Subject: automated tote store for parts dealers

Hello,

We are steel fabricators. Our customers are parts dealers who still walk along shelves, and we want to sell them an automated storage and retrieval system. It needs racks for totes, a crane that fetches them, and a conveyor where one picker works without entering the aisle. We expect to build 12 a year.

The totes are Euro containers, 600 x 400 mm and 270 mm high, up to 50 kg full. A store must hold at least 950 of them. It must bring 50 totes an hour to the picker and put them back, even when they come from the farthest slots. At the picker, the bottom of the tote should be 700 to 950 mm above the floor.

The typical hall gives us 4.0 m of width, 14.5 m of length and 8.0 m of clear height, conveyor included. It is dry but dusty, between 5 and 35 °C, with a flat concrete floor that takes anchors. The store may weigh 14 t without totes. Power is 400 V three-phase, and 12.5 kW is what the dealers can spare. The electrical equipment must follow IEC 60204-1. The fence and the light curtain round the aisle are ours to supply on site.

Parts and labour should stay below 150,000 euros a store. Twelve stores a year will not pay for form rolls or press tools, and our saws take bars up to 6 m. A longer single bar must be bought ready to lay. A worn wheel or roller should be changeable on site without taking the crane down.

Please send us a design we can build from.

Kind regards

## Design

## What 950 totes in this hall ask for

An inner rack frame carries one tote per level on two uprights: 16 x 50 kg / 2 = 400 kg, or 3.9 kN each. That is light, so the rack is a question of sway, mass and labour. The hard case is the crane reaching into the far slot: 490 N at 1.39 m gives 682 N m, and about 955 N m with the fork's own stages (estimate). It reverses with the side served.

| Layout | Result at the hall's limits | Verdict |
|---|---|---|
| One aisle, one tote deep | 2 rows x 19 bays x 18 levels = 684 | too few |
| Two aisles, one deep | 2 x (820 + 2 x 620) = 4120 mm wide | too wide, two cranes |
| One aisle, two deep | 4 x 17 x 16 = 1088 | chosen |

The price is time: a front tote may have to be moved aside first.

## A rack without form rolls

A rolled, stepped upright would be one piece, but its rolls are ruled out. I stitch-weld a 34 x 36 x 2 channel to a 60 x 40 x 2 tube. Each is joined once from lengths of up to 6 m, the tube high and the channel low, so each splices the other. Braces are riveted inside the channel.

Tote supports are 80 x 50 x 2.5 angles. In 5 mm, 1088 of them would add about 3.3 t and break the 14 t limit. Back straps and plan braces stop the rack swaying along the aisle.

## Reaching 1.39 m from an 820 mm aisle

The fork is 760 long and has 15 mm to the rack's ties at each end. With two moving stages, each would slide 695 mm and keep only 65 mm of overlap. With three, each slides 463 mm; the first two keep 297 mm and the shorter top stage 227 mm. The full stroke is 3 x 484 mm.

The stages stand 65 high in the 80 mm between totes. Entering 6 mm low leaves 9 mm beneath.

A rack 754 long runs on three gears in turn, because one central gear would lose it after 377 mm. Ropes draw out the other two stages. The drive gives 480 N at the rack. Accelerating 50 kg at 1 m/s² takes 3 x 50 = 150 N, which leaves 330 N for stages and friction.

## One mast, and what holds it

| Crane | For | Against |
|---|---|---|
| Two masts | stiffer | about 320 kg more to accelerate, second set of guides |
| One mast, 200 x 200 x 8 | light, one set of guides | sways about 4 mm (estimate) |

Strength does not decide: the fork's moment gives 955 N m / 362 cm³ = 2.6 MPa, and starting at 1 m/s² adds less than 1430 N x 6.7 m / 362 cm³ = 26 MPa. One mast also suits the price. Four edge rollers on the carriage take the fork's moment over 562 mm, so 1.7 kN falls on one. The cross beam, arms and fork bearers have 5 mm walls, and the cheeks are welded round three sides of the cross beam. Fatigue of these welds under the reversing moment isn't shown; it must be worked out before release, and the sections made heavier if it governs.

**Travel.** The crane weighs about 1430 kg loaded (estimate), so 1 m/s² takes 1430 N. The drive is rated 2120 N and held to 1600 N, where the wheel still grips. Its brake gives 10 N m x 16 / 0.125 m = 1280 N.

**Lift.** The loaded carriage is about 201 kg, or 1970 N, against 2700 N rated. The brake holds 20 x 16 / 0.0796 = 4020 N. A heavy rotor counts as 566 kg at the belt, so an upward stop is (4020 + 1970) / 767 = 7.8 m/s². That is under 1 g, and the tote stays seated. An overspeed catch grips a separate rope if the belt fails.

## Handing totes to one picker

The fork serves both sides, so one conveyor leg takes totes out, a cross run passes the picker, and the other leg brings them back. At each station two bars lift the tote, and the fork passes beneath it. Roller tops are at 840 mm.

## Pieces, materials, processes

| Family | Material | Process and what it asks |
|---|---|---|
| Uprights, ties, supports | S235 | sawn, drilled; uprights and supports welded, ties screwed; bars of 6 m at most |
| Braces, straps | galvanised DX51D | sawn, drilled |
| Crane base, head, carriage plates | S355 | laser-cut, welded; flat outlines |
| Mast and carriage tubes | S355 | sawn, welded |
| Mast guides | C45 | sawn bar, butt joints with dowels |
| Axles, shafts | 42CrMo4 | turned; plain steps |
| Fork bars | 42CrMo4 | milled; follower grooves in the outer and top bars |
| Fork gears, rack | 42CrMo4 | gears hobbed, rack milled |
| Sheaves | phosphor bronze | turned |
| Conveyor frames | S355 | laser-cut, folded |
| Station bars, wear pads | acetal | cut, turned |

Motors, wheels, rollers, belts, the catch, the electrics except one sensor board, and the 11.5 m HEB 100 floor rail are bought.

## Power and signals on a moving crane

An enclosed conductor rail feeds the crane, and an eight-pole bar on the mast feeds the carriage, so no cable trails. The bar is PVC and grows about 6 mm over 6 m for 15 K. It is fixed at its lowest screw and has 10 mm of float each way at the others. Fit it near 20 °C: between 5 and 35 °C its top then moves about 5 mm each way against the mast. The crane's place along the aisle and its data go by laser. A stop ramps the drives down, closes the brakes and then cuts the power: category 1 of IEC 60204-1. Cabinet covers have gaskets and filters against dust.

## Building and service

Lay the rail, slide the base on from its end, bolt on the mast, lower the carriage over it, then fit head, belt and cabinet. Going over the mast, the carriage's top reaches 7.63 m, which leaves 0.37 m for lifting gear in an 8.0 m hall. The conveyor follows, then the rack and its roof ties. Screws on the crane get threadlocker. The base's rear wall unbolts so the drive wheel can roll out. The front wheel lifts out between the base's sides, with the front claws off, the base jacked, the carriage raised and the axle drawn. Rollers between cheek and mast are bolted from outside and come out with the carriage in place.

## Check against the brief

| Target | Verdict |
|---|---|
| 950 totes | met, 1088 |
| 50 kg | to be tested; the fork sags about 28 mm at the far end of a rear tote, against a lift of 35, which can be raised to 60; weld fatigue in the carriage still open |
| 50 an hour out and back | to be tested; about 56 s a cycle from the far end with one tote moved aside, 72 allowed |
| Picking height 700–950 | met, 840 |
| 4.0 x 14.5 x 8.0 m | met, 3.45 x 12.94 x 7.08 |
| 14 t | about 11.7 t without totes, by estimate; to be weighed |
| 12.5 kW | to be tested; travel 3.2, lift 5.25, fork 0.4 and 24 V circuits 1.2 make 11.8 kW if the drives and the 24 V supplies reach 85 % efficiency |
| IEC 60204-1 | stop circuits designed to it; to be tested |
| 5–35 °C, dust | growth allowed for if the mast's bar is fitted near 20 °C; cabinet heat at 35 °C to be worked out from the drives' losses and the fan's 105 m³/h; dust to be tested |
| No rolls or press tools, bars up to 6 m | met; the uprights (7.03 m) and the mast (6.68 m) are each welded from shorter lengths |
| Wheels and rollers changed on site | to be tried on the first store |
| 150,000 euros | not costed; prices of bought units, material and hours are to be added up before release; served by stock sections, one aisle and one mast |

Weak spots: at the bottom of the lift the fork's gears have 28 mm over the deck, and the landing buffer may give 25. That leaves 3 mm, so its squash at the 0.3 m/s landing speed needs a sum, and a stiffer buffer if it exceeds 25. Rear totes cost extra moves, so slow goods belong there.

design.py (build123d, millimetres) builds the pieces and their assembly, and ends with product, the parts list, where each made piece names the folder of its shop programs. Part 1 of 5:

FILE: design.py
"""Single-aisle mini-load store: double-deep rack, single-mast stacker crane, U-shaped roller conveyor."""

import math

from build123d import *


CLEAR = {3: 3.4, 4: 4.5, 5: 5.5, 6: 6.6, 8: 9, 10: 11, 12: 13.5, 14: 16, 16: 17.5, 20: 22}  # ISO 273 clearance holes
HEXAGON = {5: (8, 3.5, 4.7), 6: (10, 4, 5.2), 6.3: (10, 4.7, None), 8: (13, 5.3, 6.8), 10: (16, 6.4, 8.4), 12: (18, 7.5, 10.8), 16: (24, 10, 14.8), 20: (30, 12.5, 18)}  # flats, head, nut
SOCKET = {3: (5.5, 2.5), 4: (7, 3), 5: (8.5, 4), 6: (10, 5), 8: (13, 6), 10: (16, 8)}  # ISO 4762 head and key
SUNK = 2.24  # ISO 10642 head, in diameters
ANCHOR_HOLE = 14  # for M12 floor anchors
DOWEL = (6, 30)  # ISO 2338

# ---- Rack: x across the aisle, y along it from the first frame
BAYS, BAY = 17, 520
RACK_H, AISLE = 7080, 820
FRAME_W, FRAME_GAP = 620, 50
BLOCK_W = 2 * FRAME_W + FRAME_GAP
BLOCK_X = (AISLE + BLOCK_W) / 2
RACK_W, RACK_L = AISLE + 2 * BLOCK_W, BAYS * BAY
ROW_X = [side * BLOCK_X + k * (FRAME_W + FRAME_GAP) / 2 for side in (-1, 1) for k in (-1, 1)]
FRAME_Y = [k * BAY for k in range(BAYS + 1)]
FIRST_LEVEL, LEVEL_PITCH, GROUP_PITCH = 465, 350, 1550
LEVELS = [FIRST_LEVEL + group * GROUP_PITCH + k * LEVEL_PITCH for group in range(4) for k in range(4)]
FOOT, CAP = (100, 100, 5), (84, 68, 8)
FOOT_ANCHORS = [(26, -35), (26, 35)]  # feet and rail pads are levelled to 1 on shims and grouted; both belong to the floor
TOP_TIE, KEY_HOLE = (80, 40, 3), 15
UPRIGHT_W, UPRIGHT_D, UPRIGHT_T, UPRIGHT_STEP, THROAT = 60, 76, 2, 40, 30
PERFORATION, PERFORATION_PITCH, FIRST_PERFORATION = 8, 60, 75
UPRIGHT_TOP = RACK_H - TOP_TIE[1] - CAP[2]
STOCK_L = 6000  # the tube's joint lies high and the channel's low, so that each splices the other
UPRIGHT_JOINT, THROAT_JOINT = FOOT[2] + STOCK_L, UPRIGHT_TOP - STOCK_L
SUPPORT_W, SUPPORT_H, SUPPORT_T = 80, 50, 2.5  # cold-formed angle, EN 10162, without its corner radius
SUPPORT_SHORT = 8  # a land for the weld at each end
BRACE_W, BRACE_H, BRACE_T, BRACE_END = 25, THROAT / 2, 1.5, 14
RIVET_D, RIVET_HEAD, RIVET_ROLL, RIVET_BORE = 8, (14.5, 2.4), (12, 1.5), (6, 3)  # DIN 6791, as set: diameters and heights
BRACE_HOLE, THROAT_HOLE, BRACE_SPACER = 8.2, 8.4, (14, 28)  # the throat's holes leave room for paint
NODE_X, FIRST_NODE, NODE_PITCH, DIAGONALS = 62, 70, 478, 14
NODES = [FIRST_NODE + k * NODE_PITCH for k in range(DIAGONALS + 1)]
NODE_SPAN = FRAME_W - 2 * NODE_X
DIAGONAL_SPAN = math.hypot(NODE_SPAN, NODE_PITCH)
TIE_Z = [315 + k * 1560 for k in range(5)]
FACE_TIE, SPACER_TIE = (15, 40, 2), (FRAME_GAP, 40, 2)
TIE_RUNS, TIE_END = {"Short": range(BAYS // 2 + 1), "Long": range(BAYS // 2, BAYS + 1)}, 12  # two lengths that butt on an upright
RACK_SCREW, RACK_PILOT, RACK_HOLE, DRIVER_HOLE = 6.3, 5.3, 6.6, 13  # ISO 1478 ST6.3: it forms its own thread, which locks it
# Back and plan bracing keep a full block from swaying along the aisle
STRAP, STRAP_FRAME, STRAP_BAYS, STRAP_IN = (16, 4), 14, 3, 40
STRAP_RUN, STRAP_RISE = STRAP_BAYS * BAY - 2 * STRAP_IN, TIE_Z[1] - TIE_Z[0]
PLAN_BAYS, PLAN_RUN = range(12, 16), 400
PLAN_W = BLOCK_W + FACE_TIE[0]
PLAN_ANGLE = math.degrees(math.atan2(PLAN_RUN, PLAN_W))
TOTE, TOTE_WALL, TOTE_RIB = (600, 400, 270), 3, 12
STOCK = [  # the filled slots of each row: top level first, front bay at the left
    "#...#..#..#.##..#",
    "#.##...#..#..#.#.",
    "##.##...#.#####.#",
    "##..#............",
    ".#.##.##..#...#.#",
    "#.#####.#....#.#.",
    "#####....##...#.#",
    "...#..##..#..#.#.",
    ".#..###..#..#.#.#",
    "###.##.##.##.#.#.",
    ".#.#.##..##.#.#..",
    "..##.#...#...#...",
    "##.##.###..##..##",
    "#..#..#..##..####",
    "##..#..##..##..##",
    "##.#.##..##..####",
]

# ---- Track
RAIL, RAIL_WEB, RAIL_FLANGE, RAIL_ROOT = 100, 6, 10, 12  # HEB 100
RAIL_FROM, RAIL_L = -1100, 11500
PAD, PAD_ANCHOR, PAD_PITCH, PADS = (190, 150, 15), (72, 52), 950, 12
PAD_Y = [RAIL_FROM + RAIL_L / 2 + (k - (PADS - 1) / 2) * PAD_PITCH for k in range(PADS)]
CLIP, CLIP_LIP, CLIP_X = (50, 40, 16), 15, 67
FIXED_PAD, RAIL_BOLTS = PADS // 2, [(-30, 50), (30, -50)]  # the rail is bolted to this pad, and may grow under the clips of the others
RAIL_TOP = PAD[2] + RAIL
TOP_RAIL, TOP_RAIL_T, TOP_RAIL_OVER, TOP_RAIL_BOLT = 60, 8, 555, 30
FISHPLATE, FISHPLATE_BOLTS = (50, 200, 8), (30, 75)
CONDUCTOR, CONDUCTOR_X, CONDUCTOR_FROM, CONDUCTOR_Z = (50, 9600, 50), -382, 700, 200  # it hangs at the aisle's edge, slot down
CONDUCTOR_SLOT, CONDUCTOR_CAP, CONDUCTOR_HANGER = (10, 38), 10, (56, 30, 30)
CONDUCTOR_TOP, GALLOWS_Y = CONDUCTOR_Z + 65, [(1.5 + 2 * k) * BAY for k in range(10)]
GALLOWS_W, GALLOWS_T, GALLOWS_ARM, GALLOWS_LEG, GALLOWS_FOOT = 80, 4, 15, -36, -100
STOP_FOOT, STOP_FACE, STOP_RIB = (120, 200, 12), (120, 108, 15), (150, 100, 15)
STOP_RELIEF = (24, 28)
STAND, STAND_FOOT, STAND_T, STAND_Y = (160, 360), 120, 5, 10520

TRAVEL, LIFT = (-800, 8270), (-1900, 4050)
STAGE_STROKE = 484  # three stages reach 1452 to each side
PAYLOAD = 50
WANTED, FREE_SLOT = (1, 3, 14), (2, 3, 14)  # row, bay and level of the tote that is fetched, and of the empty slot across the aisle
FORK_UNDER, PICK_RISE = 6, 35  # the loaded fork sags about 28 at the far end of a rear tote; every slot has room for a rise of 60

# ---- Crane base
BASE_W, BASE_T, BASE_FRONT, BASE_REAR = 200, 20, -130, 1790
BASE_LOW, NOSE_TOP, TAIL_TOP = 40, 330, 420
DECK_FROM, DECK_TO, DECK_TOP, DECK_T = 160, 987, 180, 25  # the fork's gears clear the deck with the landing buffer pressed to half its height
TAIL_DECK_FROM, TAIL_DECK_T = 1172, 15
OVER_RAIL = RAIL_TOP + 10
WHEEL_D, WHEEL_W, WHEEL_RIM, WHEEL_HUB, WHEEL_WEB = 250, 80, 200, 130, 20
FRONT_WHEEL_Y, WHEELBASE = 20, 1600
REAR_WHEEL_Y, WHEEL_Z = FRONT_WHEEL_Y + WHEELBASE, RAIL_TOP + WHEEL_D / 2
BELT_X, HOIST_Y, HOIST_Z = -36, 1062, 340  # the hoist pulley sits close by its left bearing
SHAFTS = {"front wheel": (FRONT_WHEEL_Y, WHEEL_Z), "drive wheel": (REAR_WHEEL_Y, WHEEL_Z), "hoist pulley": (HOIST_Y, HOIST_Z)}
AXLE_D, AXLE_L, STUB_D, SHAFT_PLAY = 50, 320, 40, 0.03
STUB_KEY = (12, 8, 100, 5)  # DIN 6885: width, height, length, depth in the shaft
LOCK_D, LOCK_L, LOCK_SCREWS = 80, 64, 8  # keyless locking assembly 50 x 80; a key reaches its screws through the side plate
BEAM_BOLTS = [(side * (BASE_W - BASE_T) / 2, z) for side in (-1, 1) for z in (175, 280, 385)]
BELT_SWITCH, BELT_SWITCH_Y, BELT_SWITCH_SCREWS = (40, 70, 30), 1217, [(-14, -25), (14, -25)]
UNIT_SIDE, UNIT_BOLTS, UNIT_FLANGE, UNIT_RING = 143, 111, 16, (62.5, 3, 51.6)  # flanged bearing unit; ring: diameter, start, length
GRUB_Z, GRUB_L, LOCK_WASHER_T = 44.5, 8, 3.4
GEARBOX_X, GEARBOX_W, GEARBOX_R, GEARBOX_TOP = 180, 170, 100, 140
HOLLOW_X, HOLLOW_L = GEARBOX_X - 5, GEARBOX_W + 10
SERVO_SIDE, SERVO_L, TORQUE_ARM, TORQUE_LUG = 142, 430, 140, 20
OUTRIGGER, CLAW_Y, CLAW_SCREWS, CLAW_PLAY, SIDE_ROLLER_Y = (BASE_W, 130, 20), 25, (66, 88), 0.5, 100
CLAW_NECK, CLAW_SHIM = RAIL / 2 + 4, 2  # the shim's thickness is chosen to suit the rail as rolled
TRAVEL_BUFFER, BUFFER_X, BUFFER_Z = (75, 50), 300, 75
LIMIT_X, LIMIT_Z = 250, 105
OPTIC, OPTIC_Z, OPTIC_BOLTS = (90, 130, 110), 280, 116
OPTIC_SOCKET = (0, OPTIC[1] / 2 + 15, 60)
COLLECTOR_X, COLLECTOR_Z, COLLECTOR_BOLTS = -170, 175, 50

# ---- Guide rollers
ROLLER_D, SIDE_ROLLER_D, ROLLER_W, ROLLER_HUB, ROLLER_BORE, ROLLER_RING = 80, 125, 40, 45, 20, 27
ECCENTRIC, ECCENTRIC_FLATS, ECCENTRIC_HEAD, ECCENTRIC_BORE, ECCENTRIC_THREAD = 1.5, 27, 5, 12.2, 30
SIDE_ROLLER_X, SIDE_ROLLER_DROP = (RAIL_WEB + SIDE_ROLLER_D) / 2, 30

# ---- Mast
MAST_W, MAST_FRONT, MAST_TOP = 200, 700, 6885
MAST_D, MAST_T = 200, 8  # with its guides it sways about 4 at 1 m/s2 with the loaded carriage at the top
MAST_Y, MAST_REAR = MAST_FRONT + MAST_D / 2, MAST_FRONT + MAST_D
MAST_FOOT, FOOT_BOLTS = (BASE_W, 370, 25), [(x, y) for x in (-65, 65) for y in (-135, 135)]
MAST_BOTTOM = DECK_TOP + MAST_FOOT[2]
MAST_CAP, CAP_BOLTS = (MAST_W, MAST_D, 15), [(x, y) for x in (-62, 62) for y in (-45, 45)]
STRIP, GUIDE, GUIDE_Y = (12, 40), (40, 30), 765
GUIDE_FROM, STRIP_FROM, GUIDE_TO = 80, 240, 6850
MAST_TUBE_L, GUIDE_JOINT, STRIP_JOINT = 6000, 3400, 3640  # butt joints
GUIDE_SCREW_Z = [GUIDE_JOINT + side * (40 + pitch * k) for side, pitch in ((-1, 385), (1, 420)) for k in range(9)]
GUIDE_X = MAST_W / 2 + STRIP[0]
GUIDE_PLUG, GUIDE_DOWEL_X = (18, 4), GUIDE[0] / 2  # a plug on each sunk screw closes the running face
BUS_BAR, BUS_FROM, BUS_SLOT = (130, 6100, 24), 500, (5, 14)  # conductor bar on the mast's back
BUS_FLOAT, BUS_RECESS = 10, (11, 7)  # its lowest screw fixes it; under the others it may grow in slots
BUS_POLES, BUS_SCREW_Z = [14 * k for k in range(-4, 5) if k], [BUS_FROM + 50 + 600 * k for k in range(11)]
LIFT_BUFFER, LANDING_BUFFER, LOW_BUFFER_Y, HIGH_BUFFER_X = (50, 50), (75, 50), 655, 58
HEAD_W, HEAD_FROM, HEAD_T, HEAD_CORNER = MAST_W, 560, 20, 12
HEAD_TAIL_W, HEAD_TAIL_FROM, HEAD_TO = 156, 960, 1068
HEAD_Z = MAST_TOP + MAST_CAP[2]
TOP_ROLLERS = [(side * (TOP_RAIL_T + ROLLER_D) / 2, y) for side in (-1, 1) for y in (630, 900)]
STOOL, STOOL_RIB = (60, 50, 45), (40, 45, 8)
ROPE_Y, THIMBLE_D, THIMBLE_W, THIMBLE_Z = 592, 70, 36, 6835
ROPE_TENSIONER = (32, 190)
BEAK_L, BEAK_T, BEAK_TIP, BEAK_RIB, BEAK_RIB_Y = 135, 8, (18, 32), (70, 60, 8), 655
IDLER_Z, IDLER_AXLE, IDLER_HUB, TENSION_X, TAKE_UP = 6825, (25, 150), 70, 62, 30
HANGER_X, HANGER_T, HANGER_W, HANGER_ARM, HANGER_DROP = 38, 10, 64, 78, 118
STOP_PLATE = (50, 50, 15)
BELT_W, BELT_T, BELT_R, BELT_TEETH, BELT_PITCH = 50, 2.3, 78.7, 50, 10  # AT10
IDLER_R, IDLER_TEETH = 50, 32
IDLER_Y = HOIST_Y - BELT_R + IDLER_R  # the strand that carries runs plumb
BELT_CLAMP, BELT_SCREWS = (75, 160, 15), [(x, z) for x in (-29.5, 29.5) for z in (-55, 55)]  # AT10 clamp plate of 16 teeth, one to each end
CLAMP_Z = (0, BELT_CLAMP[1] + BELT_PITCH)

# ---- Cabinet
CABINET, CABINET_Y, CABINET_Z, CABINET_T, CABINET_LIP = (600, 350, 1090), 1575, 900, 2, 30
CABINET_FLOOR, CABINET_ROOF, COVER_T, COVER_PILOT = 5, 5, 2, 3.8
PEDESTAL, TABLE_T = (150, 200, 5), 10
TABLE_BOLTS = [(x, y) for x in (-240, 240) for y in (-90, 110)]
GLANDS = [(x, y) for x in (-110, 110) for y in (-90, -40, 10, 60, 110)]
SWITCH_PANEL_H, COVER_SEAM, COVER_SCREW_X = 260, 2, 282
SEAM_Z, SEAM_BAR_H = SWITCH_PANEL_H - CABINET[2] / 2, 40
GASKET_T, GASKET_FITTED, SEAL_T = 2, 1.7, 1  # against dust: the store stands in a dry hall
SWITCH_Z = (SWITCH_PANEL_H - CABINET[2]) / 2
COVERS = {  # lower and upper edge, heights of the screws, height of the vent, place of the earth stud
    "Switch panel": (-CABINET[2] / 2 - CABINET_FLOOR, SEAM_Z - COVER_SEAM / 2, (-515, -315), SWITCH_Z, (235, -330)),
    "Cabinet cover": (SEAM_Z + COVER_SEAM / 2, CABINET[2] / 2 + CABINET_ROOF, (-250, 5, 260, 515), 410, (235, -200)),
}
VENT, VENT_HOLE, VENT_SCREWS, FAN_DEPTH = (204, 204, 6), 177, 188, 90
PANEL, PANEL_LOW, PANEL_GAP, PANEL_BOLTS = (520, 750, 4), -250, 15, [(x, z) for x in (-240, 240) for z in (-230, 480)]
DEVICES = {  # width, height, depth, and places on the panel
    "Servo drive": ((105, 300, 220), [(-170, 270), (-50, 270)]),
    "Mains filter": ((60, 250, 90), [(120, 295)]),
    "Power supply": ((60, 125, 120), [(200, 350)]),
    "Controller": ((130, 100, 80), [(-170, -40)]),
    "Safety controller": ((45, 100, 115), [(-60, -40)]),
    "Contactor": ((45, 85, 95), [(30, -40), (95, -40)]),
    "Breaker": ((54, 90, 75), [(180, -40)]),
    "Branch breaker": ((54, 90, 75), [(200, 140), (45, 140)]),
    "Terminal strip": ((400, 55, 50), [(0, -200)]),
}
DEVICE_EAR, DEVICE_BACK = 8, 2
STOP_BUTTON_AT, ISOLATOR_AT, BUTTON_HOLE = (-185, SWITCH_Z), (185, SWITCH_Z), 22.3  # IEC 60947-5-1 panel hole
RESISTOR, RESISTOR_BOLTS = (400, 100, 70), 430
KEYHOLES, KEYHOLE_DROP, KEYHOLE_STUD = [(x, 440) for x in (-COVER_SCREW_X, COVER_SCREW_X)], 14, (8, 5, 13)  # stud: neck, its length, head
HANDLES, HANDLE_SCREWS, HANDLE = [(-200, 100), (200, 100)], 120, (18, 40)

# ---- Carriage
BEAM, CARRIAGE_W, BEAM_Z = (40, 60, 3), 630, 2240
FRONT_BEAM_Y, BACK_BEAM_Y, TOP_BEAM_Z, BEAM_CAP_T = 200, 650, 2430, 5
ARM_X = (CARRIAGE_W - BEAM[0]) / 2
HEAVY_BEAM = (*BEAM[:2], 5)  # the fork's moment reverses in the welds of cross beam, arms and bearers with each cycle
BEARER = (40, 50, HEAVY_BEAM[2])  # flush with the frame below, so that the fork lies low in it
CHEEK_X, CHEEK_T, CHEEK_LOW, CHEEK_TOP = 162, 15, 2057, 2525
CHEEK_JAW, JAW_PLAY = (15, 60), 0.6  # the jaw under the cross beam: its depth at tip and root
YOKE_H, YOKE_Y = 170, HOIST_Y - BELT_R - BELT_T
TONGUE = (160, 175)
MAST_ROLLERS = [(GUIDE_Y + side * (GUIDE[1] + ROLLER_D) / 2, z) for side in (-1, 1) for z in (CHEEK_LOW + 45, CHEEK_TOP - 45)]
EDGE_ROLLER_X, EDGE_ROLLER_OUT = GUIDE_X + GUIDE[0] + ROLLER_D / 2, 47
WING_TIP, WING_EYE = 330, (312, -60)
LIFT_EYE, FLAG, FLAG_EARLY = (874, 2245), (35, 60, 15), 6  # the eye meets a flag this far before each buffer
BUS_COLLECTOR, BUS_COLLECTOR_Z, BUS_COLLECTOR_SCREWS = (130, 60, 28), 2490, (15, 55)
FORK_DRIVE, FORK_DRIVE_FINS = (120, 140, 90), (6, 16, 20)  # fins: gap, pitch, depth
FORK_LUG, FORK_LUG_X, GROMMET_X = (50, 50, 10), 101, 250
SPINE_W, SPINE_T, SPINE_TOP, SPINE_EYE = 100, 15, 2530, (-30, 2362)
STRIKER, STRIKER_Z = (SPINE_W, 80, 15), MAST_BOTTOM + LANDING_BUFFER[1] - LIFT[0]  # it meets the landing buffer's whole face
SPINE_Y, SPINE_LOW = BACK_BEAM_Y - BEAM[0] / 2, STRIKER_Z + STRIKER[2]
CATCH_Z, CATCH_FLANGE, CATCH_SCREWS = 2455, 12, [(x, z) for x in (-37, 37) for z in (-55, 55)]
GOVERNOR_D, GOVERNOR_W, GOVERNOR_Z, GOVERNOR_PIN, SAFETY_ROPE = 70, 44, 115, 12, 8
PRESSURE_ROLLER, PRESSURE_ARM, ROPE_NIP = (18, 12), (5, 10), 0.3  # roller: diameter, width; each arm: thickness, depth
CATCH_SWITCH, CATCH_SWITCH_AT = (26, 34, 30), (43, 82)
BOX, BOX_WALL, BOX_AT, LID_T = (160, 100, 50), 3, (872, 2340), 3
BOX_SCREWS, LID_SCREWS = [(-68, 0), (68, 0)], [(x, y) for x in (-73, 73) for y in (-43, 43)]
CHANNELS, CHANNEL_PITCH, PLUG_Y, PLUG_H, TRUNK_Y, PORT_Z = 7, 15, -17, 9, 22, 35
BOX_PORTS = [(k - CHANNELS // 2) * CHANNEL_PITCH for k in range(CHANNELS)]
BOARD, BOARD_Z, BOARD_SCREWS = (120, 76, 1.6), 10, [(x, y) for x in (-55, 0, 55) for y in (-33, 33)]
SENSOR_D, SENSOR_L, SENSOR_OUT = 12, 50, 12  # M12 x 1

# ---- Fork, its heights counted from the tips of the rack's teeth
FORK_Y, FORK_Z, FORK_L, FLOOR_T, STAGE_GAP = 330, 2275, 760, 5, 2
MODULE, TEETH, GEAR_W, BACKLASH, TRAIN_ANGLE = 2, 48, 15, 0.2, 42.17
GEAR_D, TOOTH_PITCH = MODULE * TEETH, MODULE * math.pi
TRAIN_X, UPPER_GEAR_Z = GEAR_D * math.sin(math.radians(TRAIN_ANGLE)), MODULE - GEAR_D / 2
LOWER_GEAR_Z = UPPER_GEAR_Z - GEAR_D * math.cos(math.radians(TRAIN_ANGLE))
GEARS = {name: ((k - 2) * TRAIN_X, LOWER_GEAR_Z if k % 2 else UPPER_GEAR_Z) for k, name in enumerate(("left gear", "encoder gear", "middle gear", "drive gear", "right gear"))}
GEAR_RACK_H, GEAR_RACK_TEETH, GEAR_RACK_SCREWS = 12, 120, [21 * (k - 2.5) * TOOTH_PITCH for k in range(6)]
OUTER_BAR, MIDDLE_BAR, TOP_BAR = (35, 35), (16, 25), (30, 30)
TOP_L, TOP_PLATE_W = 620, 184  # it ends 60 short of the tote behind and 15 short of the back straps, and passes the supports by 55
TIP_BEVEL = (3, 20)  # rise and angle of the top plate's lead-in
OUTER_Z, MIDDLE_Z, TOP_Z = GEAR_RACK_H + FLOOR_T, 28, 29
MIDDLE_Y = TOP_BAR[0] / 2 + STAGE_GAP + MIDDLE_BAR[0] / 2
OUTER_Y = MIDDLE_Y + MIDDLE_BAR[0] / 2 + STAGE_GAP + OUTER_BAR[0] / 2
FORK_CHEEK_Y, FORK_CHEEK_T = OUTER_Y + OUTER_BAR[0] / 2 + STAGE_GAP, 20
TOP_PLATE_Z = TOP_Z + TOP_BAR[1]
GRIP, GRIP_Y = (570, 25, 1), 62
FORK_TOP = FORK_Z + TOP_PLATE_Z + FLOOR_T + GRIP[2]
GROOVE_DEPTH, GROOVE_PLAY, GROOVE_MOUTH = 11, 0.1, (10, 1.5)  # each end flares, so that the followers run in on a ramp
LARGE_FOLLOWER, SMALL_FOLLOWER = (19, 8, 20), (16, 6, 16)  # KR19 and KR16: roller, thread, stud length
BASE_TRACK_Z, OUTER_TRACK_Z, TOP_TRACK_Z = 34.5, 36, 43
BASE_FOLLOWER_X, OUTER_FOLLOWER_X, TOP_FOLLOWER_X = (125, 245, 365), (125, 300, 365), (185, 355)
WEAR_PAD, BASE_PAD_X, OUTER_PAD_X, TOP_PAD_X = (14, 12.8), (185, 305), (160, 330), (205, 315)
OUTER_SCREW_X, MIDDLE_SCREW_X, TOP_SCREW_X = (50, 160, 270, 370), (45, 145, 272, 343), (55, 165, 275)
ROPE_D, SHEAVE_W, SHEAVE_SLOT, SHEAVE_PIN = 2, 5.4, 6, (6, 12)
LARGE_SHEAVE, SMALL_SHEAVE = (330, 31.5, 48), (-240, 38, 37)  # x, z, diameter at the rope
TERMINAL_STEM, TERMINAL_NUT, TERMINAL_HOLE = (3, 20), (4.8, 6), 3.1
LUG, LUG_SCREWS, LUG_X, TOP_LUG_X = (12, 26, 5), (7, 17), 365, 295
FINGER, FINGER_X, FINGER_SCREWS = (24, 40, 5), -285, (-6, 6)
SADDLE, SADDLE_X, SADDLE_TOP, SADDLE_BOLT_Y, SADDLE_SCREW_X = (40, 20), 205, 5, 20, 11
CHEEK_RAIL, CHEEK_HAUNCH, CHEEK_POST = (22, 48), (270, 8), 30  # the rail's lower and upper edge; where its haunch ends, and how low it starts
GEAR_WEB, CHEEK_SILL, CHEEK_ROUND = (178, -72, 24), -12, 10  # the web's half length, lower edge and corner
STOP_HEAD = SOCKET[5][0]
SADDLE_STOP, OUTER_STOP = (12, 20), (250, 13)
OUTER_PIN = (SADDLE_X + SADDLE_STOP[0] - STOP_HEAD - STAGE_STROKE, SADDLE_STOP[1])
MIDDLE_PIN = (OUTER_STOP[0] - STOP_HEAD - STAGE_STROKE, OUTER_STOP[1])
TOP_PIN = (FINGER_X + (FINGER[0] + STOP_HEAD) / 2 + STAGE_STROKE, 40)
GEAR_BEARING, END_FLOAT = (15, 32, 9, 20.4), 0.3  # 6002: bore, outside, width, inner ring
SEAT_DEPTH = GEAR_BEARING[2] + END_FLOAT / 2
GEAR_BORE, GEAR_COLLAR, GEAR_KEY, END_KEY = 20, 25, (6, 6, 14, 3.5), (5, 5, 20, 3)  # DIN 6885
JOURNAL_D, GEAR_SEAT_D = GEAR_BEARING[0] + 0.01, GEAR_BORE + 0.03  # ground press seats
SHAFT_END_D, SHAFT_END_L, HUB_OUTSIDE, UNIT_SCREWS = 14, 24, 28, 48
FRONT_UNIT = (82, 36)  # brake and encoder: diameter, length
CENTRE_CAM, CENTRE_CAM_SCREWS, CENTRE_WINDOW, CENTRE_GAP = (40, 42, 8), (-6, 6), 3, 1.5  # both sensors see the cam only within the window
CENTRE_CAM_Y, CAM_SCREW_Y = 95, 83
CENTRE_BLOCK, CENTRE_BLOCK_SCREWS = (80, 30, 12), (-32, 32)
CENTRE_Y, CENTRE_SENSOR_X = FORK_CHEEK_Y + FORK_CHEEK_T + CENTRE_BLOCK[1] / 2, CENTRE_CAM[0] / 2 - CENTRE_WINDOW
CENTRE_BLOCK_Z = TOP_PLATE_Z - CENTRE_CAM[2] - CENTRE_GAP - SENSOR_OUT - CENTRE_BLOCK[2] / 2

# ---- Conveyor
SIDE_FRAME, SIDE_FRAME_T, SIDE_FRAME_Z = (20, 200), 3, 635
CROSS_L, CROSS_W, CROSS_FRONT = 2240, 580, -2225
CROSS_Y, CROSS_REAR = CROSS_FRONT + CROSS_W / 2, CROSS_FRONT + CROSS_W
LEG_W, LEG_INNER, LEG_FROM, LEG_TO = 705, 400, -1600, -180
LEG_X, LEG_Y = LEG_INNER + LEG_W / 2, (LEG_FROM + LEG_TO) / 2
TUBE_D, TUBE_Z, TUBE_PITCH, TUBE_INSET, SPINDLE_FLATS = 50, 815, 75, 23, 11
BAND_W, BAND_T, GROOVE_D, GROOVE_W, GROOVES = 4.7, 3, 43, 5.5, (12, 22, 32)  # ribbed belts PJ
STATION_Y, STATION_BARS, STATION_BAR, STATION_LIFT = -450, 400, (600, 100, 20), (-22, 103)  # at the top the fork passes 13 over the fence
STATION_TOP = TUBE_Z + TUBE_D / 2 + 20
CRADLE, CRADLE_T, CRADLE_LIP, CRADLE_SCREWS = (400, 163), 4, 40, (150, 24)
CRADLE_Z = STATION_TOP - STATION_BAR[2] - CRADLE[1]
CROSS_ROLLER_X = [(k - 14.5) * TUBE_PITCH for k in range(30)]
LEG_ROLLER_Y = [LEG_FROM + 25 + k * TUBE_PITCH for k in range(12)]
STATION_ROLLER_Y = [STATION_Y + (k - 1.5) * TUBE_PITCH for k in range(4)]
STAY, STAY_Z, STAY_HOLES = 25, 657.5, 120
STAY_TOP = STAY_Z + STAY / 2
TRANSFER_X, TRANSFER_SPAN, TRANSFER_STROKE, LIFTER_SPAN = 750, 500, 12, 450
LIFTER_T, LIFTER_DEPTH, LIFTER_FLOOR = 10, 185, -165  # the lifter hangs under its stays
LIFTER_Z = STAY_Z - STAY / 2 - LIFTER_T
CROSS_EYE_X = [-450, 0, 450]
CROSS_STAY_X = CROSS_EYE_X + [side * TRANSFER_X + k * TRANSFER_SPAN / 2 for side in (-1, 1) for k in (-1, 1)]
EYE_STAY_Y = [LEG_ROLLER_Y[k] + TUBE_PITCH / 2 for k in (1, 8)]
LEG_STAY_Y = EYE_STAY_Y + [STATION_Y + k * LIFTER_SPAN / 2 for k in (-1, 1)]
POST, POST_FROM, POST_TO, POST_MITRE, POST_BOLT_Z, PLUG_T = (60, 40, 3), 95, 745, 60, (697, 722), 20
CROSS_POST_X, LEG_POST_Y = (-1075, -620, 620, 1075), -535
POST_HEAD, POST_HEAD_Z, POST_HEAD_BOLTS = (250, 160, 6), 640, [(-100, 775), (100, 775)]
STRUT, STRUT_Z, CROSS_STRUT_ANGLE, LEG_STRUT_ANGLE = (20, 8), 305, 31, 26
LINK, LINK_Z, LINK_BOLTS = (50, 100, 6, 40), 768, (30, 75)
FENCE, FENCE_Z, FENCE_IN, FENCE_ARM = (12, 30), 893, 36, (12, 94)
FENCE_OVER, FENCE_FLARE, FLARE_ANGLE = 60, 110, 15  # the leg fence begins over the corner, bent outward to lead a tote in
FENCE_POST, FENCE_BLOCK, FENCE_BLOCK_Z, FENCE_SCREWS = (20, 908, 16), (50, 30, 45), 712, 34
CROSS_FENCE_X, LEG_FENCE_Y = (-750, 180, 955), (-1520, -865, -210)
MOTOR_PLATE, MOTOR_PLATE_Z, MOTOR_Z, MOTOR_ROLLER = (210, 250, 5), 440, 535, 3
MOTOR_X, MOTOR_PLATE_BOLTS = CROSS_ROLLER_X[MOTOR_ROLLER], [(-70, 665), (70, 665)]
MOTOR_SCREWS, MOTOR_GAP, MOTOR_GUARD, GUARD_SLOT = 70, 60, (90, 90, 3), (56, 10)
PULLEY_Z = MOTOR_GAP - TUBE_INSET - GROOVES[0]
PULLEY_W, PULLEY_HUB, PULLEY_KEY = 20, (28, 12), (4, 4, 20, 2.5)  # DIN 6885
RIB_PITCH, RIB_ANGLE, RIB_DEPTH, RIB_FLOOR = 2.34, 40, 2.1, 0.5  # grooves for profile PJ, ISO 9982
BELT_TAKE_UP = 10  # the motor plate's slots
GUARD_FROM, GUARD_TO, GUARD_TONGUE, GUARD_T = 7, 64, 29, 2  # tongues fill the belts' nips to within 3
GUARD_Z = SIDE_FRAME_Z + SIDE_FRAME[1] - SIDE_FRAME_T - GUARD_T / 2
EYE_Y, EYE_Z, EYE_OUT, EYE_BRACKET_W, EYE_BOLTS = STATION_Y + TUBE_PITCH, 740, 85, 60, 30
PICKER_STOP, SIDE_STOP = (-150, 740), (-760, 740)  # emergency stops at the picker's hand and beside the main switch
ZONE_BOX, ZONE_BOX_AT, ZONE_BOX_BOLTS = (400, 130, 100), (-1200, 700), 430

# ---- Materials and finishes
S235, S355, DC01, DX51D = "mild steel S235", "structural steel S355", "steel DC01", "galvanised steel DX51D"
C45, CRMO, FREE_CUTTING = "steel C45", "alloy steel 42CrMo4", "free-cutting steel 11SMnPb30"  # shafts and fork bars come quenched and tempered
BRONZE, ALUMINIUM, ACETAL, FR4 = "phosphor bronze", "aluminium 6061-T6", "acetal (POM)", "FR4"
BLUE, ORANGE, GREY, SILVER, EARTH = "#1c5cb0 paint", "#dc7d28 paint", "#77787a paint", "#a4a4a2 paint", "#9bb52a plastic"
ANTHRACITE = "#2b2e35 paint"  # on the mast's guides; the polyurethane rollers spare it
ZINC, GALVANISED, FORK_GREY, BLACKENED, BRIGHT = "zinc steel", "zinc steel", "zinc steel", "blackened steel", "bright steel"

# ---- Bought units that are drawn in two parts
# The travel brake gives 1280 N: the drive wheel grips to 1600 N, and the crane tips at 3250 N
GEARMOTOR = "helical-bevel gearbox 16:1 with servo motor 400 V 5.5 kW 3000 rpm, spring brake 10 N m, 24 V, and absolute encoder"
# The hoist brake gives 4020 N, nearly twice the loaded carriage's weight; the heavy rotor keeps an upward stop under 1 g, so the tote stays seated
HOIST_GEARMOTOR = "helical-bevel gearbox 16:1 with servo motor 400 V 5.5 kW 3000 rpm, rotor 0.014 kg m2, spring brake 20 N m, 24 V, and absolute encoder"
FORK_SERVO = "planetary gearbox 20:1 with slip clutch 45 N m and servo motor 400 W with spring brake 1.3 N m"  # with the fork brake, 34 N m at the gear
FORK_BRAKE, FORK_ENCODER = "spring-applied brake 8 N m, 24 V, bore 14", "absolute multi-turn encoder 24 V, hollow shaft 14"
BEARING_UNIT = "flanged bearing unit, shaft 50, bolts 111 apart"
IDLER = "idler pulley AT10, 32 teeth, 50 mm belt, on two ball bearings 6205"
GUIDE_ROLLER, SIDE_ROLLER = (f"polyurethane wheel {d} x 40, bore 20, two ball bearings" for d in (ROLLER_D, SIDE_ROLLER_D))
CATCH = "overspeed safety catch for 8 mm rope, 1000 kg, trips at 2.1 m/s, with sprung pressure roller 100 N, trip switch and governor encoder, 24 V"
STOP_BUTTON, ISOLATOR = "latching mushroom switch for emergency stop, 24 V 6 A, two channels", "lockable isolator, 3 poles, 400 V 40 A"
ENCLOSURE = "die-cast enclosure 160 x 100 x 53 with cable seals"
CROSS_ROLLER, LEG_ROLLER = "conveyor roller 50 x 575, ball bearings, hexagon axle 11", "conveyor roller 50 x 700, white sleeve, ball bearings, hexagon axle 11"
CROSS_MOTOR, LEG_MOTOR = "motor roller 50 x 575, 24 V 35 W, planetary gearbox", "motor roller 50 x 700, white sleeve, 24 V 35 W, planetary gearbox"
CONVEYOR_MOTOR = "brushless gear motor 24 V 90 W, gearbox 20:1"
TRANSFER = "pop-up belt transfer, 50 kg, braked lift actuator and belt motor, each 24 V 60 W"
LIFTER = "guided linear actuator with brake, 24 V 100 W, 1000 N, stroke 125"


# ---- Features that many pieces share
UP = (Align.CENTER, Align.CENTER, Align.MIN)
DOWN = (Align.CENTER, Align.CENTER, Align.MAX)
X, Y, Z = Vector(1, 0, 0), Vector(0, 1, 0), Vector(0, 0, 1)
SIDES = (-1, 1)


def grid(us, vs):
    return [(u, v) for u in us for v in vs]


def both(*values):
    return [side * value for value in values for side in SIDES]


def facing(point, way, x_way=None):
    """A place whose z axis points the given way."""
    return Plane(origin=point, z_dir=way, x_dir=x_way or (Y if abs(Vector(way).X) > 0.9 else X)).location


def mirrored(half):
    """A closed outline from its right half."""
    return half + [(-u, v) for u, v in half[::-1] if u]


def outline(points):
    area = sum(a[0] * b[1] - a[1] * b[0] for a, b in zip(points, points[1:] + points[:1]))
    return Face(Wire.make_polygon(points if area > 0 else points[::-1]))


def strip_section(corners, t):
    """The section of a strip of thickness t, bent at each corner of its centre line with an inside radius of t."""
    points = [Vector(*corner) for corner in corners]
    ways = [(b - a).normalized() for a, b in zip(points, points[1:])]
    edges, ends = [], []
    for shift in both(t / 2):
        first = here = points[0] + Z.cross(ways[0]) * shift
        for corner, a, b in zip(points[1:], ways, ways[1:]):
            back = 1.5 * t * math.tan(math.radians(a.get_angle(b)) / 2)
            start, end = corner - a * back + Z.cross(a) * shift, corner + b * back + Z.cross(b) * shift
            edges += [Edge.make_line(here, start), Edge.make_tangent_arc(start, a, end)]
            here = end
        last = points[-1] + Z.cross(ways[-1]) * shift
        edges.append(Edge.make_line(here, last))
        ends.append((first, last))
    return Face(Wire(edges + [Edge.make_line(a, b) for a, b in zip(*ends)]))


def tube_section(w, h, wall):
    """Cold-formed hollow section, EN 10219."""
    with BuildSketch(mode=Mode.PRIVATE) as section:
        RectangleRounded(w, h, 2 * wall)
        RectangleRounded(w - 2 * wall, h - 2 * wall, wall, mode=Mode.SUBTRACT)
    return section.sketch


def holes(d, depth, way, mouths):
    """Holes to subtract: each runs from its mouth the given way."""
    return [Solid.make_cylinder(d / 2, depth, Plane(origin=mouth, z_dir=way)) for mouth in mouths]


def countersinks(d, way, mouths):
    """Seats for ISO 10642 screws of size d, to subtract."""
    return [Solid.make_cone(SUNK * d / 2, d / 2, (SUNK - 1) * d / 2, Plane(origin=mouth, z_dir=way)) for mouth in mouths]


def plate(shape, t, *patterns):
    """A flat plate on z = 0. shape: (width, length) or the outline's corners; each pattern: (diameter, centres)."""
    with BuildPart() as part:
        with BuildSketch():
            if isinstance(shape, tuple):
                Rectangle(*shape)
            else:
                add(outline(shape))
            for d, centres in patterns:
                with Locations(*centres):
                    Circle(d / 2, mode=Mode.SUBTRACT)
        extrude(amount=t)
    return part.part


def sleeve(d, bore, length):
    with BuildPart() as part:
        with BuildSketch():
            Circle(d / 2)
            Circle(bore / 2, mode=Mode.SUBTRACT)
        extrude(amount=length)
    return part.part


# ---- Standard fasteners
def make_bolt(d, length):
    flats, head, _ = HEXAGON[d]
    with BuildPart() as part:
        with BuildSketch():
            RegularPolygon(flats / 2, 6, major_radius=False)
        extrude(amount=head)
        Cylinder(d / 2, length, align=DOWN)
    return part.part


def make_nut(d):
    with BuildPart() as part:
        with BuildSketch():
            RegularPolygon(HEXAGON[d][0] / 2, 6, major_radius=False)
            Circle(d / 2, mode=Mode.SUBTRACT)
        extrude(amount=HEXAGON[d][2])
    return part.part


def make_cap_screw(d, length):
    head, key = SOCKET[d]
    with BuildPart() as part:
        Cylinder(head / 2, d, align=UP)
        Cylinder(d / 2, length, align=DOWN)
        with BuildSketch(Plane.XY.offset(d)):
            RegularPolygon(key / 2, 6, major_radius=False)
        extrude(amount=-d / 2, mode=Mode.SUBTRACT)
    return part.part


def make_sunk_screw(d, length):
    with BuildPart() as part:
        Cone(d / 2, SUNK * d / 2, (SUNK - 1) * d / 2, align=DOWN)
        Cylinder(d / 2, length, align=DOWN)
        with BuildSketch():
            RegularPolygon(0.3 * d, 6, major_radius=False)
        extrude(amount=-0.4 * d, mode=Mode.SUBTRACT)
    return part.part


def make_set_screw(d, length):
    with BuildPart() as part:
        Cylinder(d / 2, length, align=DOWN)
        with BuildSketch():
            RegularPolygon(d / 4, 6, major_radius=False)
        extrude(amount=-0.4 * d, mode=Mode.SUBTRACT)
    return part.part


def make_tapping_screw(d, length):
    with BuildPart() as part:
        with BuildSketch(Plane.XZ):
            add(outline([(0, -length), (0.1 * d, -length), (d / 2, 0.8 * d - length), (d / 2, 0), (0.95 * d, 0), (0.95 * d, 0.48 * d), (0.63 * d, 0.83 * d), (0, 0.83 * d)]))
        revolve(axis=Axis.Z)
    return part.part


def make_rivet(grip):
    """A semi-tubular rivet with its end rolled over."""
    (head, head_h), (roll, roll_h), (bore, depth) = RIVET_HEAD, RIVET_ROLL, RIVET_BORE
    shank, end = RIVET_D / 2, -grip - roll_h
    return turned([(0, head_h), (shank, head_h), (head / 2, 0), (shank, 0), (shank, -grip), (roll / 2, -grip), (bore / 2, end), (0, end + depth)])


def make_dowel():
    return turned(stepped(0, [DOWEL], 0.6))


def make_key(size):
    width, height, length, _ = size
    with BuildPart() as part:
        with BuildSketch(Plane.YZ):
            SlotOverall(length, width, rotation=90)
        extrude(amount=height)
    return part.part


def keyseat(size, d, z):
    """The seat of a DIN 6885 key on the +x side of a shaft along z, to subtract."""
    return Pos(d / 2 - size[3], 0, z) * make_key(size)


def keyway_top(size, d):
    return d / 2 + size[1] - size[3] + 0.3


def keyway(size, d):
    """The keyway through a hub along z, to subtract."""
    return Solid.make_box(keyway_top(size, d), size[0], 1000, Plane((0, -size[0] / 2, -500)))


def turned(profile):
    """A body of revolution about z from the corners (radius, z) of its half section."""
    with BuildPart() as part:
        with BuildSketch(Plane.XZ):
            add(outline(profile))
        revolve(axis=Axis.Z)
    return part.part


def stepped(start, steps, edge=0.5):
    """Half section of a shaft from its steps (diameter, end), with a lead-in on each outer corner."""
    profile, radii = [(0, start)], [0] + [d / 2 for d, _ in steps] + [0]
    for before, r, after, (_, end) in zip(radii, radii[1:], radii[2:], steps):
        profile += [(r - edge, start), (r, start + edge)] if r - before > edge + 0.1 else [(r, start)]
        profile += [(r, end - edge), (r - edge, end)] if r - after > edge + 0.1 else [(r, end)]
        start = end
    return profile + [(0, start)]


def ring(d, bore, width, edge=1):
    """Half section of a ring about z = 0 with all four edges chamfered."""
    half = [(bore / 2, width / 2 - edge), (bore / 2 + edge, width / 2), (d / 2 - edge, width / 2), (d / 2, width / 2 - edge)]
    return [(r, -z) for r, z in half] + half[::-1]


def rib(size):
    """A gusset with its square corner at the origin."""
    length, height, t = size
    return plate([(0, 0), (length, 0), (length, t), (t, height), (0, height)], t)


def tube(size, length):
    """A length of hollow section along z, about its middle."""
    with BuildPart() as part:
        extrude(tube_section(*size), amount=length / 2, both=True)
    return part.part


# ---- Rack
def upright(low, high):
    """A length of the upright's tube along x, which counts from the floor; its perforated back lies on z = 0."""
    perforation, ties = ([x for x in heights if low < x < high] for heights in (range(FIRST_PERFORATION, UPRIGHT_TOP, PERFORATION_PITCH), TIE_Z))
    with BuildPart() as part:
        extrude(Pos(low, 0, UPRIGHT_STEP / 2) * (Plane.YZ * tube_section(UPRIGHT_W, UPRIGHT_STEP, UPRIGHT_T)), amount=high - low)
        add(holes(PERFORATION, UPRIGHT_T, Z, grid(perforation, [0])) + holes(RACK_PILOT, UPRIGHT_T, Z, grid(ties, both(TIE_END))), mode=Mode.SUBTRACT)
        add(holes(DRIVER_HOLE, UPRIGHT_T, -Z, [(x, 0, UPRIGHT_STEP) for x in ties]), mode=Mode.SUBTRACT)
    return part.part


def make_lower_upright():
    return upright(FOOT[2], UPRIGHT_JOINT)


def make_upper_upright():
    return upright(UPRIGHT_JOINT, UPRIGHT_TOP)


def upright_throat(low, high):
    """A length of the upright's narrow step: a channel in which the braces are riveted."""
    nodes, ties = ([x for x in heights if low < x < high] for heights in (NODES, TIE_Z))
    with BuildPart() as part:
        extrude(Pos(low, 0, UPRIGHT_STEP) * (Plane.YZ * channel(THROAT + 2 * UPRIGHT_T, UPRIGHT_D - UPRIGHT_STEP, UPRIGHT_T)), amount=high - low)
        add(holes(THROAT_HOLE, UPRIGHT_W, Y, [(x, -UPRIGHT_W / 2, NODE_X) for x in nodes]), mode=Mode.SUBTRACT)
        add(holes(DRIVER_HOLE, UPRIGHT_T, Z, [(x, 0, UPRIGHT_STEP) for x in ties]), mode=Mode.SUBTRACT)
    return part.part


def make_lower_throat():
    return upright_throat(FOOT[2], THROAT_JOINT)


def make_upper_throat():
    return upright_throat(THROAT_JOINT, UPRIGHT_TOP)


def make_foot_plate():
    return plate(FOOT[:2], FOOT[2], (ANCHOR_HOLE, FOOT_ANCHORS))


def make_cap_plate():
    """Its thread lies over the tube's hollow."""
    return plate(CAP[:2], CAP[2], (8, [((UPRIGHT_STEP - UPRIGHT_D) / 2, 0)]))


def channel(width, depth, t):
    """A channel's section, its back on the x axis."""
    return outline(mirrored([(width / 2, 0), (width / 2, depth), (width / 2 - t, depth), (width / 2 - t, t)]))


def brace(span, hole=BRACE_HOLE, middle=()):
    """A channel along x with its back on z = 0."""
    with BuildPart() as part:
        extrude(Plane.YZ * channel(BRACE_W, BRACE_H, BRACE_T), amount=span / 2 + BRACE_END, both=True)
        add(holes(hole, BRACE_T, Z, grid([*both(span / 2), *middle], [0])), mode=Mode.SUBTRACT)
    return part.part


def plan_brace_half():
    return (PLAN_W + FACE_TIE[0]) / 2 / math.cos(math.radians(PLAN_ANGLE))


def make_plan_brace():
    """Its ends are cut flush with the face ties, so that nothing stands into the aisle."""
    with BuildPart() as part:
        add(brace(math.hypot(PLAN_W, PLAN_RUN), RACK_HOLE, [0]))
        Box(PLAN_W + FACE_TIE[0], PLAN_W, BRACE_H, rotation=(0, 0, -PLAN_ANGLE), align=UP, mode=Mode.INTERSECT)
    return part.part


def strap_ends():
    return grid(both(math.hypot(STRAP_RUN, STRAP_RISE) / 2), [0])


def make_back_strap():
    return plate((math.hypot(STRAP_RUN, STRAP_RISE) + 2 * BRACE_END, STRAP[0]), STRAP[1], (RACK_HOLE, strap_ends()))


def make_diagonal_brace():
    return brace(DIAGONAL_SPAN)


def make_level_brace():
    return brace(NODE_SPAN)


def make_tote_support():
    """An angle along x whose back, y = 0, is welded across the four uprights of a ladder."""
    with BuildPart() as part:
        with BuildSketch(Plane.YZ):
            Rectangle(SUPPORT_W, SUPPORT_T, align=Align.MIN)
            Rectangle(SUPPORT_T, SUPPORT_H, align=Align.MIN)
        extrude(amount=BLOCK_W / 2 - SUPPORT_SHORT, both=True)
    return part.part


def make_tote():
    """Euro container: a box with a rim, two bands, upright ribs and a hand hole in each end."""
    length, width, height = TOTE
    inner = (length - 2 * TOTE_RIB, width - 2 * TOTE_RIB)
    with BuildPart() as part:
        Box(*inner, height, align=UP)
        for z, band in ((12, 8), (height - 62, 5), (height - 12, 12)):
            with Locations((0, 0, z)):
                Box(length, width, band, align=UP)
        with Locations(*[(x, 0, 12) for x in both(65, 195)]):
            Box(6, width, height - 70, align=UP)
        with Locations(*[(0, y, 12) for y in both(95)]):
            Box(length, 6, height - 12, align=UP)
        with Locations((0, 0, 12)):
            Box(length, 6, height - 70, align=UP)
        with Locations((0, 0, TOTE_WALL)):
            Box(inner[0] - 2 * TOTE_WALL, inner[1] - 2 * TOTE_WALL, height, align=UP, mode=Mode.SUBTRACT)
        with Locations((0, 0, height - 38)):
            Box(length, 120, 32, mode=Mode.SUBTRACT)
    return part.part


def tie_middle(run):
    return (TIE_RUNS[run][0] + TIE_RUNS[run][-1]) * BAY / 2


def tie_screws(run):
    """Where a tie meets its uprights, from its middle."""
    half = (len(TIE_RUNS[run]) - 1) * BAY / 2
    return [k * BAY - half - math.copysign(TIE_END, k * BAY - half) for k in range(len(TIE_RUNS[run]))]


def tie(size, run, bracing=()):
    """A tube along the aisle. Its -x wall is screwed to each upright, and the driver passes the other wall."""
    with BuildPart() as part:
        extrude(Plane.XZ * tube_section(*size), amount=tie_screws(run)[-1] + TIE_END - 1, both=True)
        for d, way in ((RACK_HOLE, -X), (DRIVER_HOLE, X)):
            add(holes(d, size[0], way, grid([0], tie_screws(run))), mode=Mode.SUBTRACT)
        if bracing:
            add([Pos(0, -tie_middle(run), 0) * hole for hole in bracing], mode=Mode.SUBTRACT)
    return part.part


def make_short_face_tie():
    return tie(FACE_TIE, "Short")


def make_long_face_tie():
    width, height, wall = FACE_TIE
    straps = holes(RACK_PILOT, wall, -X, [(width / 2, STRAP_FRAME * BAY + y, 0) for y in both(STRAP_IN, STRAP_IN + STRAP_RUN)])
    plan = holes(RACK_PILOT, height, Z, [(0, (bay + 0.5) * BAY + y, -height / 2) for bay, y in grid(PLAN_BAYS, both(PLAN_RUN / 2))])
    return tie(FACE_TIE, "Long", straps + plan)


def make_spacer_tie():
    """Runs between a block's two rows, from the middle of the aisle's length to one end. Screws reach it through the uprights' perforation."""
    width, height, _ = SPACER_TIE
    with BuildPart() as part:
        extrude(Plane.XZ.offset(-1) * tube_section(*SPACER_TIE), amount=1 - (RACK_L + UPRIGHT_W) / 2)
        add(holes(RACK_PILOT, width, X, [(-width / 2, y - RACK_L / 2, 0) for y in FRAME_Y if y > RACK_L / 2]), mode=Mode.SUBTRACT)
        add(holes(RACK_PILOT, height, Z, [(0, (bay + 0.5) * BAY - RACK_L / 2, 0) for bay in PLAN_BAYS]), mode=Mode.SUBTRACT)
    return part.part


def top_bolt_x():
    return [x + side * (FRAME_W - UPRIGHT_STEP) / 2 for x in ROW_X for side in SIDES] + [TOP_RAIL_BOLT]


def make_top_tie():
    """The screws clamp its lower wall; the key reaches them through the upper one."""
    with BuildPart() as part:
        extrude(Plane.YZ * tube_section(*TOP_TIE), amount=RACK_W / 2, both=True)
        for d, way in ((CLEAR[8], -Z), (KEY_HOLE, Z)):
            add(holes(d, TOP_TIE[1], way, grid(top_bolt_x(), [0])), mode=Mode.SUBTRACT)
    return part.part


# ---- Track
def top_rail(end):
    """One half of the angle, from the middle of the aisle toward +y or -y."""
    with BuildPart() as part:
        with BuildSketch(Plane.XZ):
            Rectangle(TOP_RAIL, TOP_RAIL_T, align=Align.MIN)
            Rectangle(TOP_RAIL_T, TOP_RAIL, align=Align.MIN)
        extrude(amount=-end * (RACK_L / 2 + TOP_RAIL_OVER))
        bolts = [*FISHPLATE_BOLTS, *(RACK_L / 2 - y for y in FRAME_Y if y < RACK_L / 2)]
        add(holes(8, TOP_RAIL_T, Z, [(TOP_RAIL_BOLT + TOP_RAIL_T / 2, end * y, 0) for y in bolts]), mode=Mode.SUBTRACT)
    return part.part


def make_front_top_rail():
    return top_rail(1)


def make_rear_top_rail():
    return top_rail(-1)

def make_fishplate():
    return plate(FISHPLATE[:2], FISHPLATE[2], (CLEAR[8], grid([0], both(*FISHPLATE_BOLTS))))


def make_floor_rail():
    with BuildPart() as part:
        with BuildSketch(Plane.XZ):
            Rectangle(RAIL, RAIL)
            with Locations(*grid(both((RAIL + RAIL_WEB) / 2), [0])):
                RectangleRounded(RAIL, RAIL - 2 * RAIL_FLANGE, RAIL_ROOT, mode=Mode.SUBTRACT)
        extrude(amount=-RAIL_L)
        add(holes(CLEAR[10], RAIL_FLANGE, Z, [(x, PAD_Y[FIXED_PAD] - RAIL_FROM + y, -RAIL / 2) for x, y in RAIL_BOLTS]), mode=Mode.SUBTRACT)
    return part.part


def make_rail_pad(threads=()):
    return plate(PAD[:2], PAD[2], (10, [*grid(both(CLIP_X), [0]), *threads]), (ANCHOR_HOLE, twice([PAD_ANCHOR])))


def make_anchor_pad():
    return make_rail_pad(RAIL_BOLTS)


def make_rail_clip():
    """Its heel stands on the pad and its lip on the rail's foot; the screw is at the origin."""
    heel = RAIL / 2 - CLIP_X
    with BuildPart() as part:
        with Locations((heel - CLIP_LIP, 0, 0)):
            Box(*CLIP, align=(Align.MIN, Align.CENTER, Align.MIN))
            Box(CLIP_LIP + 0.5, CLIP[1], RAIL_FLANGE, align=(Align.MIN, Align.CENTER, Align.MIN), mode=Mode.SUBTRACT)
        add(holes(CLEAR[10], CLIP[2], Z, [(0, 0, 0)]) + countersinks(10, -Z, [(0, 0, CLIP[2])]), mode=Mode.SUBTRACT)
    return part.part


def hanger_centres():
    return [(0, y - CONDUCTOR_FROM) for y in GALLOWS_Y]


def make_conductor_rail():
    """Housing with a finger-safe slot below, a cap at each end, and hangers on top."""
    with BuildPart() as part:
        Box(*CONDUCTOR, align=(Align.CENTER, Align.MIN, Align.MIN))
        with Locations((0, CONDUCTOR[1] / 2, 0)):
            Box(CONDUCTOR_SLOT[0], CONDUCTOR[1] - 2 * CONDUCTOR_CAP, CONDUCTOR_SLOT[1], align=UP, mode=Mode.SUBTRACT)
        with Locations(*[(x, y, CONDUCTOR_TOP - CONDUCTOR_Z) for x, y in hanger_centres()]):
            Box(*CONDUCTOR_HANGER, align=DOWN)
            Cylinder(4, CONDUCTOR_TOP - CONDUCTOR_Z - CONDUCTOR[2], align=DOWN, mode=Mode.SUBTRACT)
    return part.part


def gallows_line():
    low, high = GALLOWS_T / 2, CONDUCTOR_TOP + GALLOWS_T / 2
    return [(GALLOWS_FOOT, low), (GALLOWS_LEG, low), (GALLOWS_LEG, high), (GALLOWS_ARM, high)]


def make_conductor_stand():
    """Its foot is anchored under the rack; the conductor rail hangs from its arm at y = 0."""
    with BuildPart() as part:
        extrude(Plane.YZ * strip_section(gallows_line(), GALLOWS_T), amount=GALLOWS_W / 2, both=True)
        add(holes(CLEAR[8], GALLOWS_T, Z, [(0, 0, CONDUCTOR_TOP)]) + holes(ANCHOR_HOLE, GALLOWS_T, Z, [(0, GALLOWS_FOOT + 25)]), mode=Mode.SUBTRACT)
    return part.part


def make_collector():
    """Flange on z = 0, an arm that follows the conductor rail by 15 each way, and the sprung shoes that reach up into its slot."""
    reach, rise = COLLECTOR_X - CONDUCTOR_X, CONDUCTOR_Z + CONDUCTOR_SLOT[1] - 5 - COLLECTOR_Z
    with BuildPart() as part:
        add(plate((40, COLLECTOR_BOLTS + 20), 8, (CLEAR[8], grid([0], both(COLLECTOR_BOLTS / 2)))))
        Box(30, 24, 110, align=UP)
        with Locations((0, 0, 85)):
            Box(reach + 10, 16, 30, align=(Align.MIN, Align.CENTER, Align.CENTER))
        with Locations((reach, rise, 85)):
            Box(CONDUCTOR_SLOT[0] - 4, rise, 30, align=(Align.CENTER, Align.MAX, Align.CENTER))
            Box(CONDUCTOR_SLOT[0] - 0.1, 22, 60, align=(Align.CENTER, Align.MAX, Align.CENTER))
    return part.part


def make_stop_foot():
    return plate(STOP_FOOT[:2], STOP_FOOT[2], (ANCHOR_HOLE, grid(both(38), (-30, 70))))


def make_stop_face():
    """One upper corner is a limit sensor's target. The other is cut out, so that the opposite sensor's plug passes as the buffers give."""
    width, height, t = STOP_FACE
    with BuildPart() as part:
        Box(*STOP_FACE, align=UP)
        with Locations((-width / 2, -height / 2)):
            Box(*STOP_RELIEF, t, align=Align.MIN, mode=Mode.SUBTRACT)
    return part.part


def make_stop_rib():
    return rib(STOP_RIB)


def stand_line():
    return [(STAND_T / 2, STAND[1]), (STAND_T / 2, STAND_T / 2), (STAND_FOOT, STAND_T / 2)]


def make_optic_stand():
    with BuildPart() as part:
        extrude(Plane.YZ * strip_section(stand_line(), STAND_T), amount=STAND[0] / 2, both=True)
        add(holes(CLEAR[8], STAND_T, Y, [(x, 0, OPTIC_Z) for x in both(OPTIC_BOLTS / 2)]), mode=Mode.SUBTRACT)
        add(holes(ANCHOR_HOLE, STAND_T, Z, grid(both(50), [STAND_FOOT - 35])), mode=Mode.SUBTRACT)
    return part.part


def make_optical_unit():
    with BuildPart() as part:
        Box(*OPTIC, align=UP)
        fillet(part.edges().filter_by(Axis.Z), 10)
        Box(OPTIC_BOLTS + 24, 60, 8, align=UP)
        add(holes(16, 20, -Y, [OPTIC_SOCKET]))
        add(holes(60, 4, -Z, [(0, 15, OPTIC[2])]) + holes(CLEAR[8], 8, Z, grid(both(OPTIC_BOLTS / 2), [0])), mode=Mode.SUBTRACT)
    return part.part


# ---- Crane base
def torque_points():
    return [(y + TORQUE_ARM, z) for y, z in (SHAFTS["drive wheel"], SHAFTS["hoist pulley"])]


def make_base_side():
    """Low under the carriage, high at the wheels and the hoist."""
    waist = DECK_TOP - DECK_T
    shape = [(BASE_FRONT, BASE_LOW), (BASE_REAR, BASE_LOW), (BASE_REAR, TAIL_TOP), (DECK_TO, TAIL_TOP), (DECK_TO, waist),
             (DECK_FROM, waist), (DECK_FROM, NOSE_TOP - 40), (DECK_FROM - 40, NOSE_TOP), (BASE_FRONT, NOSE_TOP)]
    bolts = [(y + u, z + v) for y, z in SHAFTS.values() for u, v in grid(both(UNIT_BOLTS / 2), both(UNIT_BOLTS / 2))]
    with BuildPart() as part:
        add(plate(shape, BASE_T, (LOCK_D + 10, SHAFTS.values()), (16, bolts + torque_points())))
        add(holes(10, 22, -X, [(BASE_REAR, z, BASE_T / 2) for x, z in BEAM_BOLTS if x > 0]), mode=Mode.SUBTRACT)
    return part.part


def make_base_deck():
    shape = mirrored([(BASE_W / 2, DECK_FROM - MAST_Y), (BASE_W / 2, DECK_TO - MAST_Y)])
    return plate(shape, DECK_T, (20, FOOT_BOLTS), (10, [(0, ROPE_Y - MAST_Y)]))


def make_nose_plate():
    return plate(mirrored([(BASE_W / 2, OVER_RAIL), (BASE_W / 2, NOSE_TOP)]), BASE_T)


def make_buffer_beam():
    """The base's rear wall, bolted on so that the drive wheel can roll out along the rail. Its wings reach down to the end stops."""
    shape = mirrored([(BUFFER_X - 85, OVER_RAIL), (BUFFER_X - 50, BUFFER_Z - 45), (BUFFER_X + 45, BUFFER_Z - 45), (BUFFER_X + 45, BUFFER_Z + 60), (BASE_W / 2 + 5, NOSE_TOP), (BASE_W / 2 + 5, TAIL_TOP - 1)])
    units = grid(both(OPTIC_BOLTS / 2), [OPTIC_Z]) + [(COLLECTOR_X, COLLECTOR_Z + z) for z in both(COLLECTOR_BOLTS / 2)]
    return plate(shape, BASE_T, (CLEAR[12], grid(both(BUFFER_X), [BUFFER_Z])), (SENSOR_D, grid(both(LIMIT_X), [LIMIT_Z])), (8, units), (CLEAR[10], BEAM_BOLTS))


def make_tail_deck():
    shape = mirrored([(BASE_W / 2, TAIL_DECK_FROM - CABINET_Y), (BASE_W / 2, BASE_REAR + BASE_T - CABINET_Y)])
    return plate(shape, TAIL_DECK_T, (20, [(0, 0)]), (5, [(x + BELT_X, y + BELT_SWITCH_Y - CABINET_Y) for x, y in BELT_SWITCH_SCREWS]))


def make_belt_switch():
    """The taut belt holds its sprung roller plunger in; a slack or broken one lets it out, which opens both contacts."""
    z = BELT_SWITCH[2] / 2
    tip = HOIST_Y + BELT_R + BELT_T - (TAIL_TOP + TAIL_DECK_T + z - HOIST_Z) * math.tan(belt_lean()) - BELT_SWITCH_Y
    with BuildPart() as part:
        add(plate(BELT_SWITCH[:2], BELT_SWITCH[2], (CLEAR[5], BELT_SWITCH_SCREWS)))
        add(holes(10, -tip - 10, -Y, [(0, 0, z)]) + holes(20, 12, X, [(-6, tip + 10, z)]))
    return part.part


def make_outrigger():
    width, length, t = OUTRIGGER
    return plate(mirrored([(width / 2, 0), (width / 2, length)]), t, (12, grid(both(SIDE_ROLLER_X), [SIDE_ROLLER_Y + ECCENTRIC])), (CLEAR[8], grid(both(*CLAW_SCREWS), [CLAW_Y])))


def make_claw():
    """Reaches under the rail's head; its top, which the screws go into, is y = 0."""
    neck, under = CLAW_NECK, RAIL_TOP - RAIL_FLANGE - CLAW_PLAY - OVER_RAIL + CLAW_SHIM
    with BuildPart() as part:
        add(plate([(25, under - 24), (BASE_W / 2, under - 24), (BASE_W / 2, 0), (neck, 0), (neck, under), (25, under)], BASE_T))
        add(holes(8, 18, -Y, [(x, 0, BASE_T / 2) for x in CLAW_SCREWS]), mode=Mode.SUBTRACT)
    return part.part
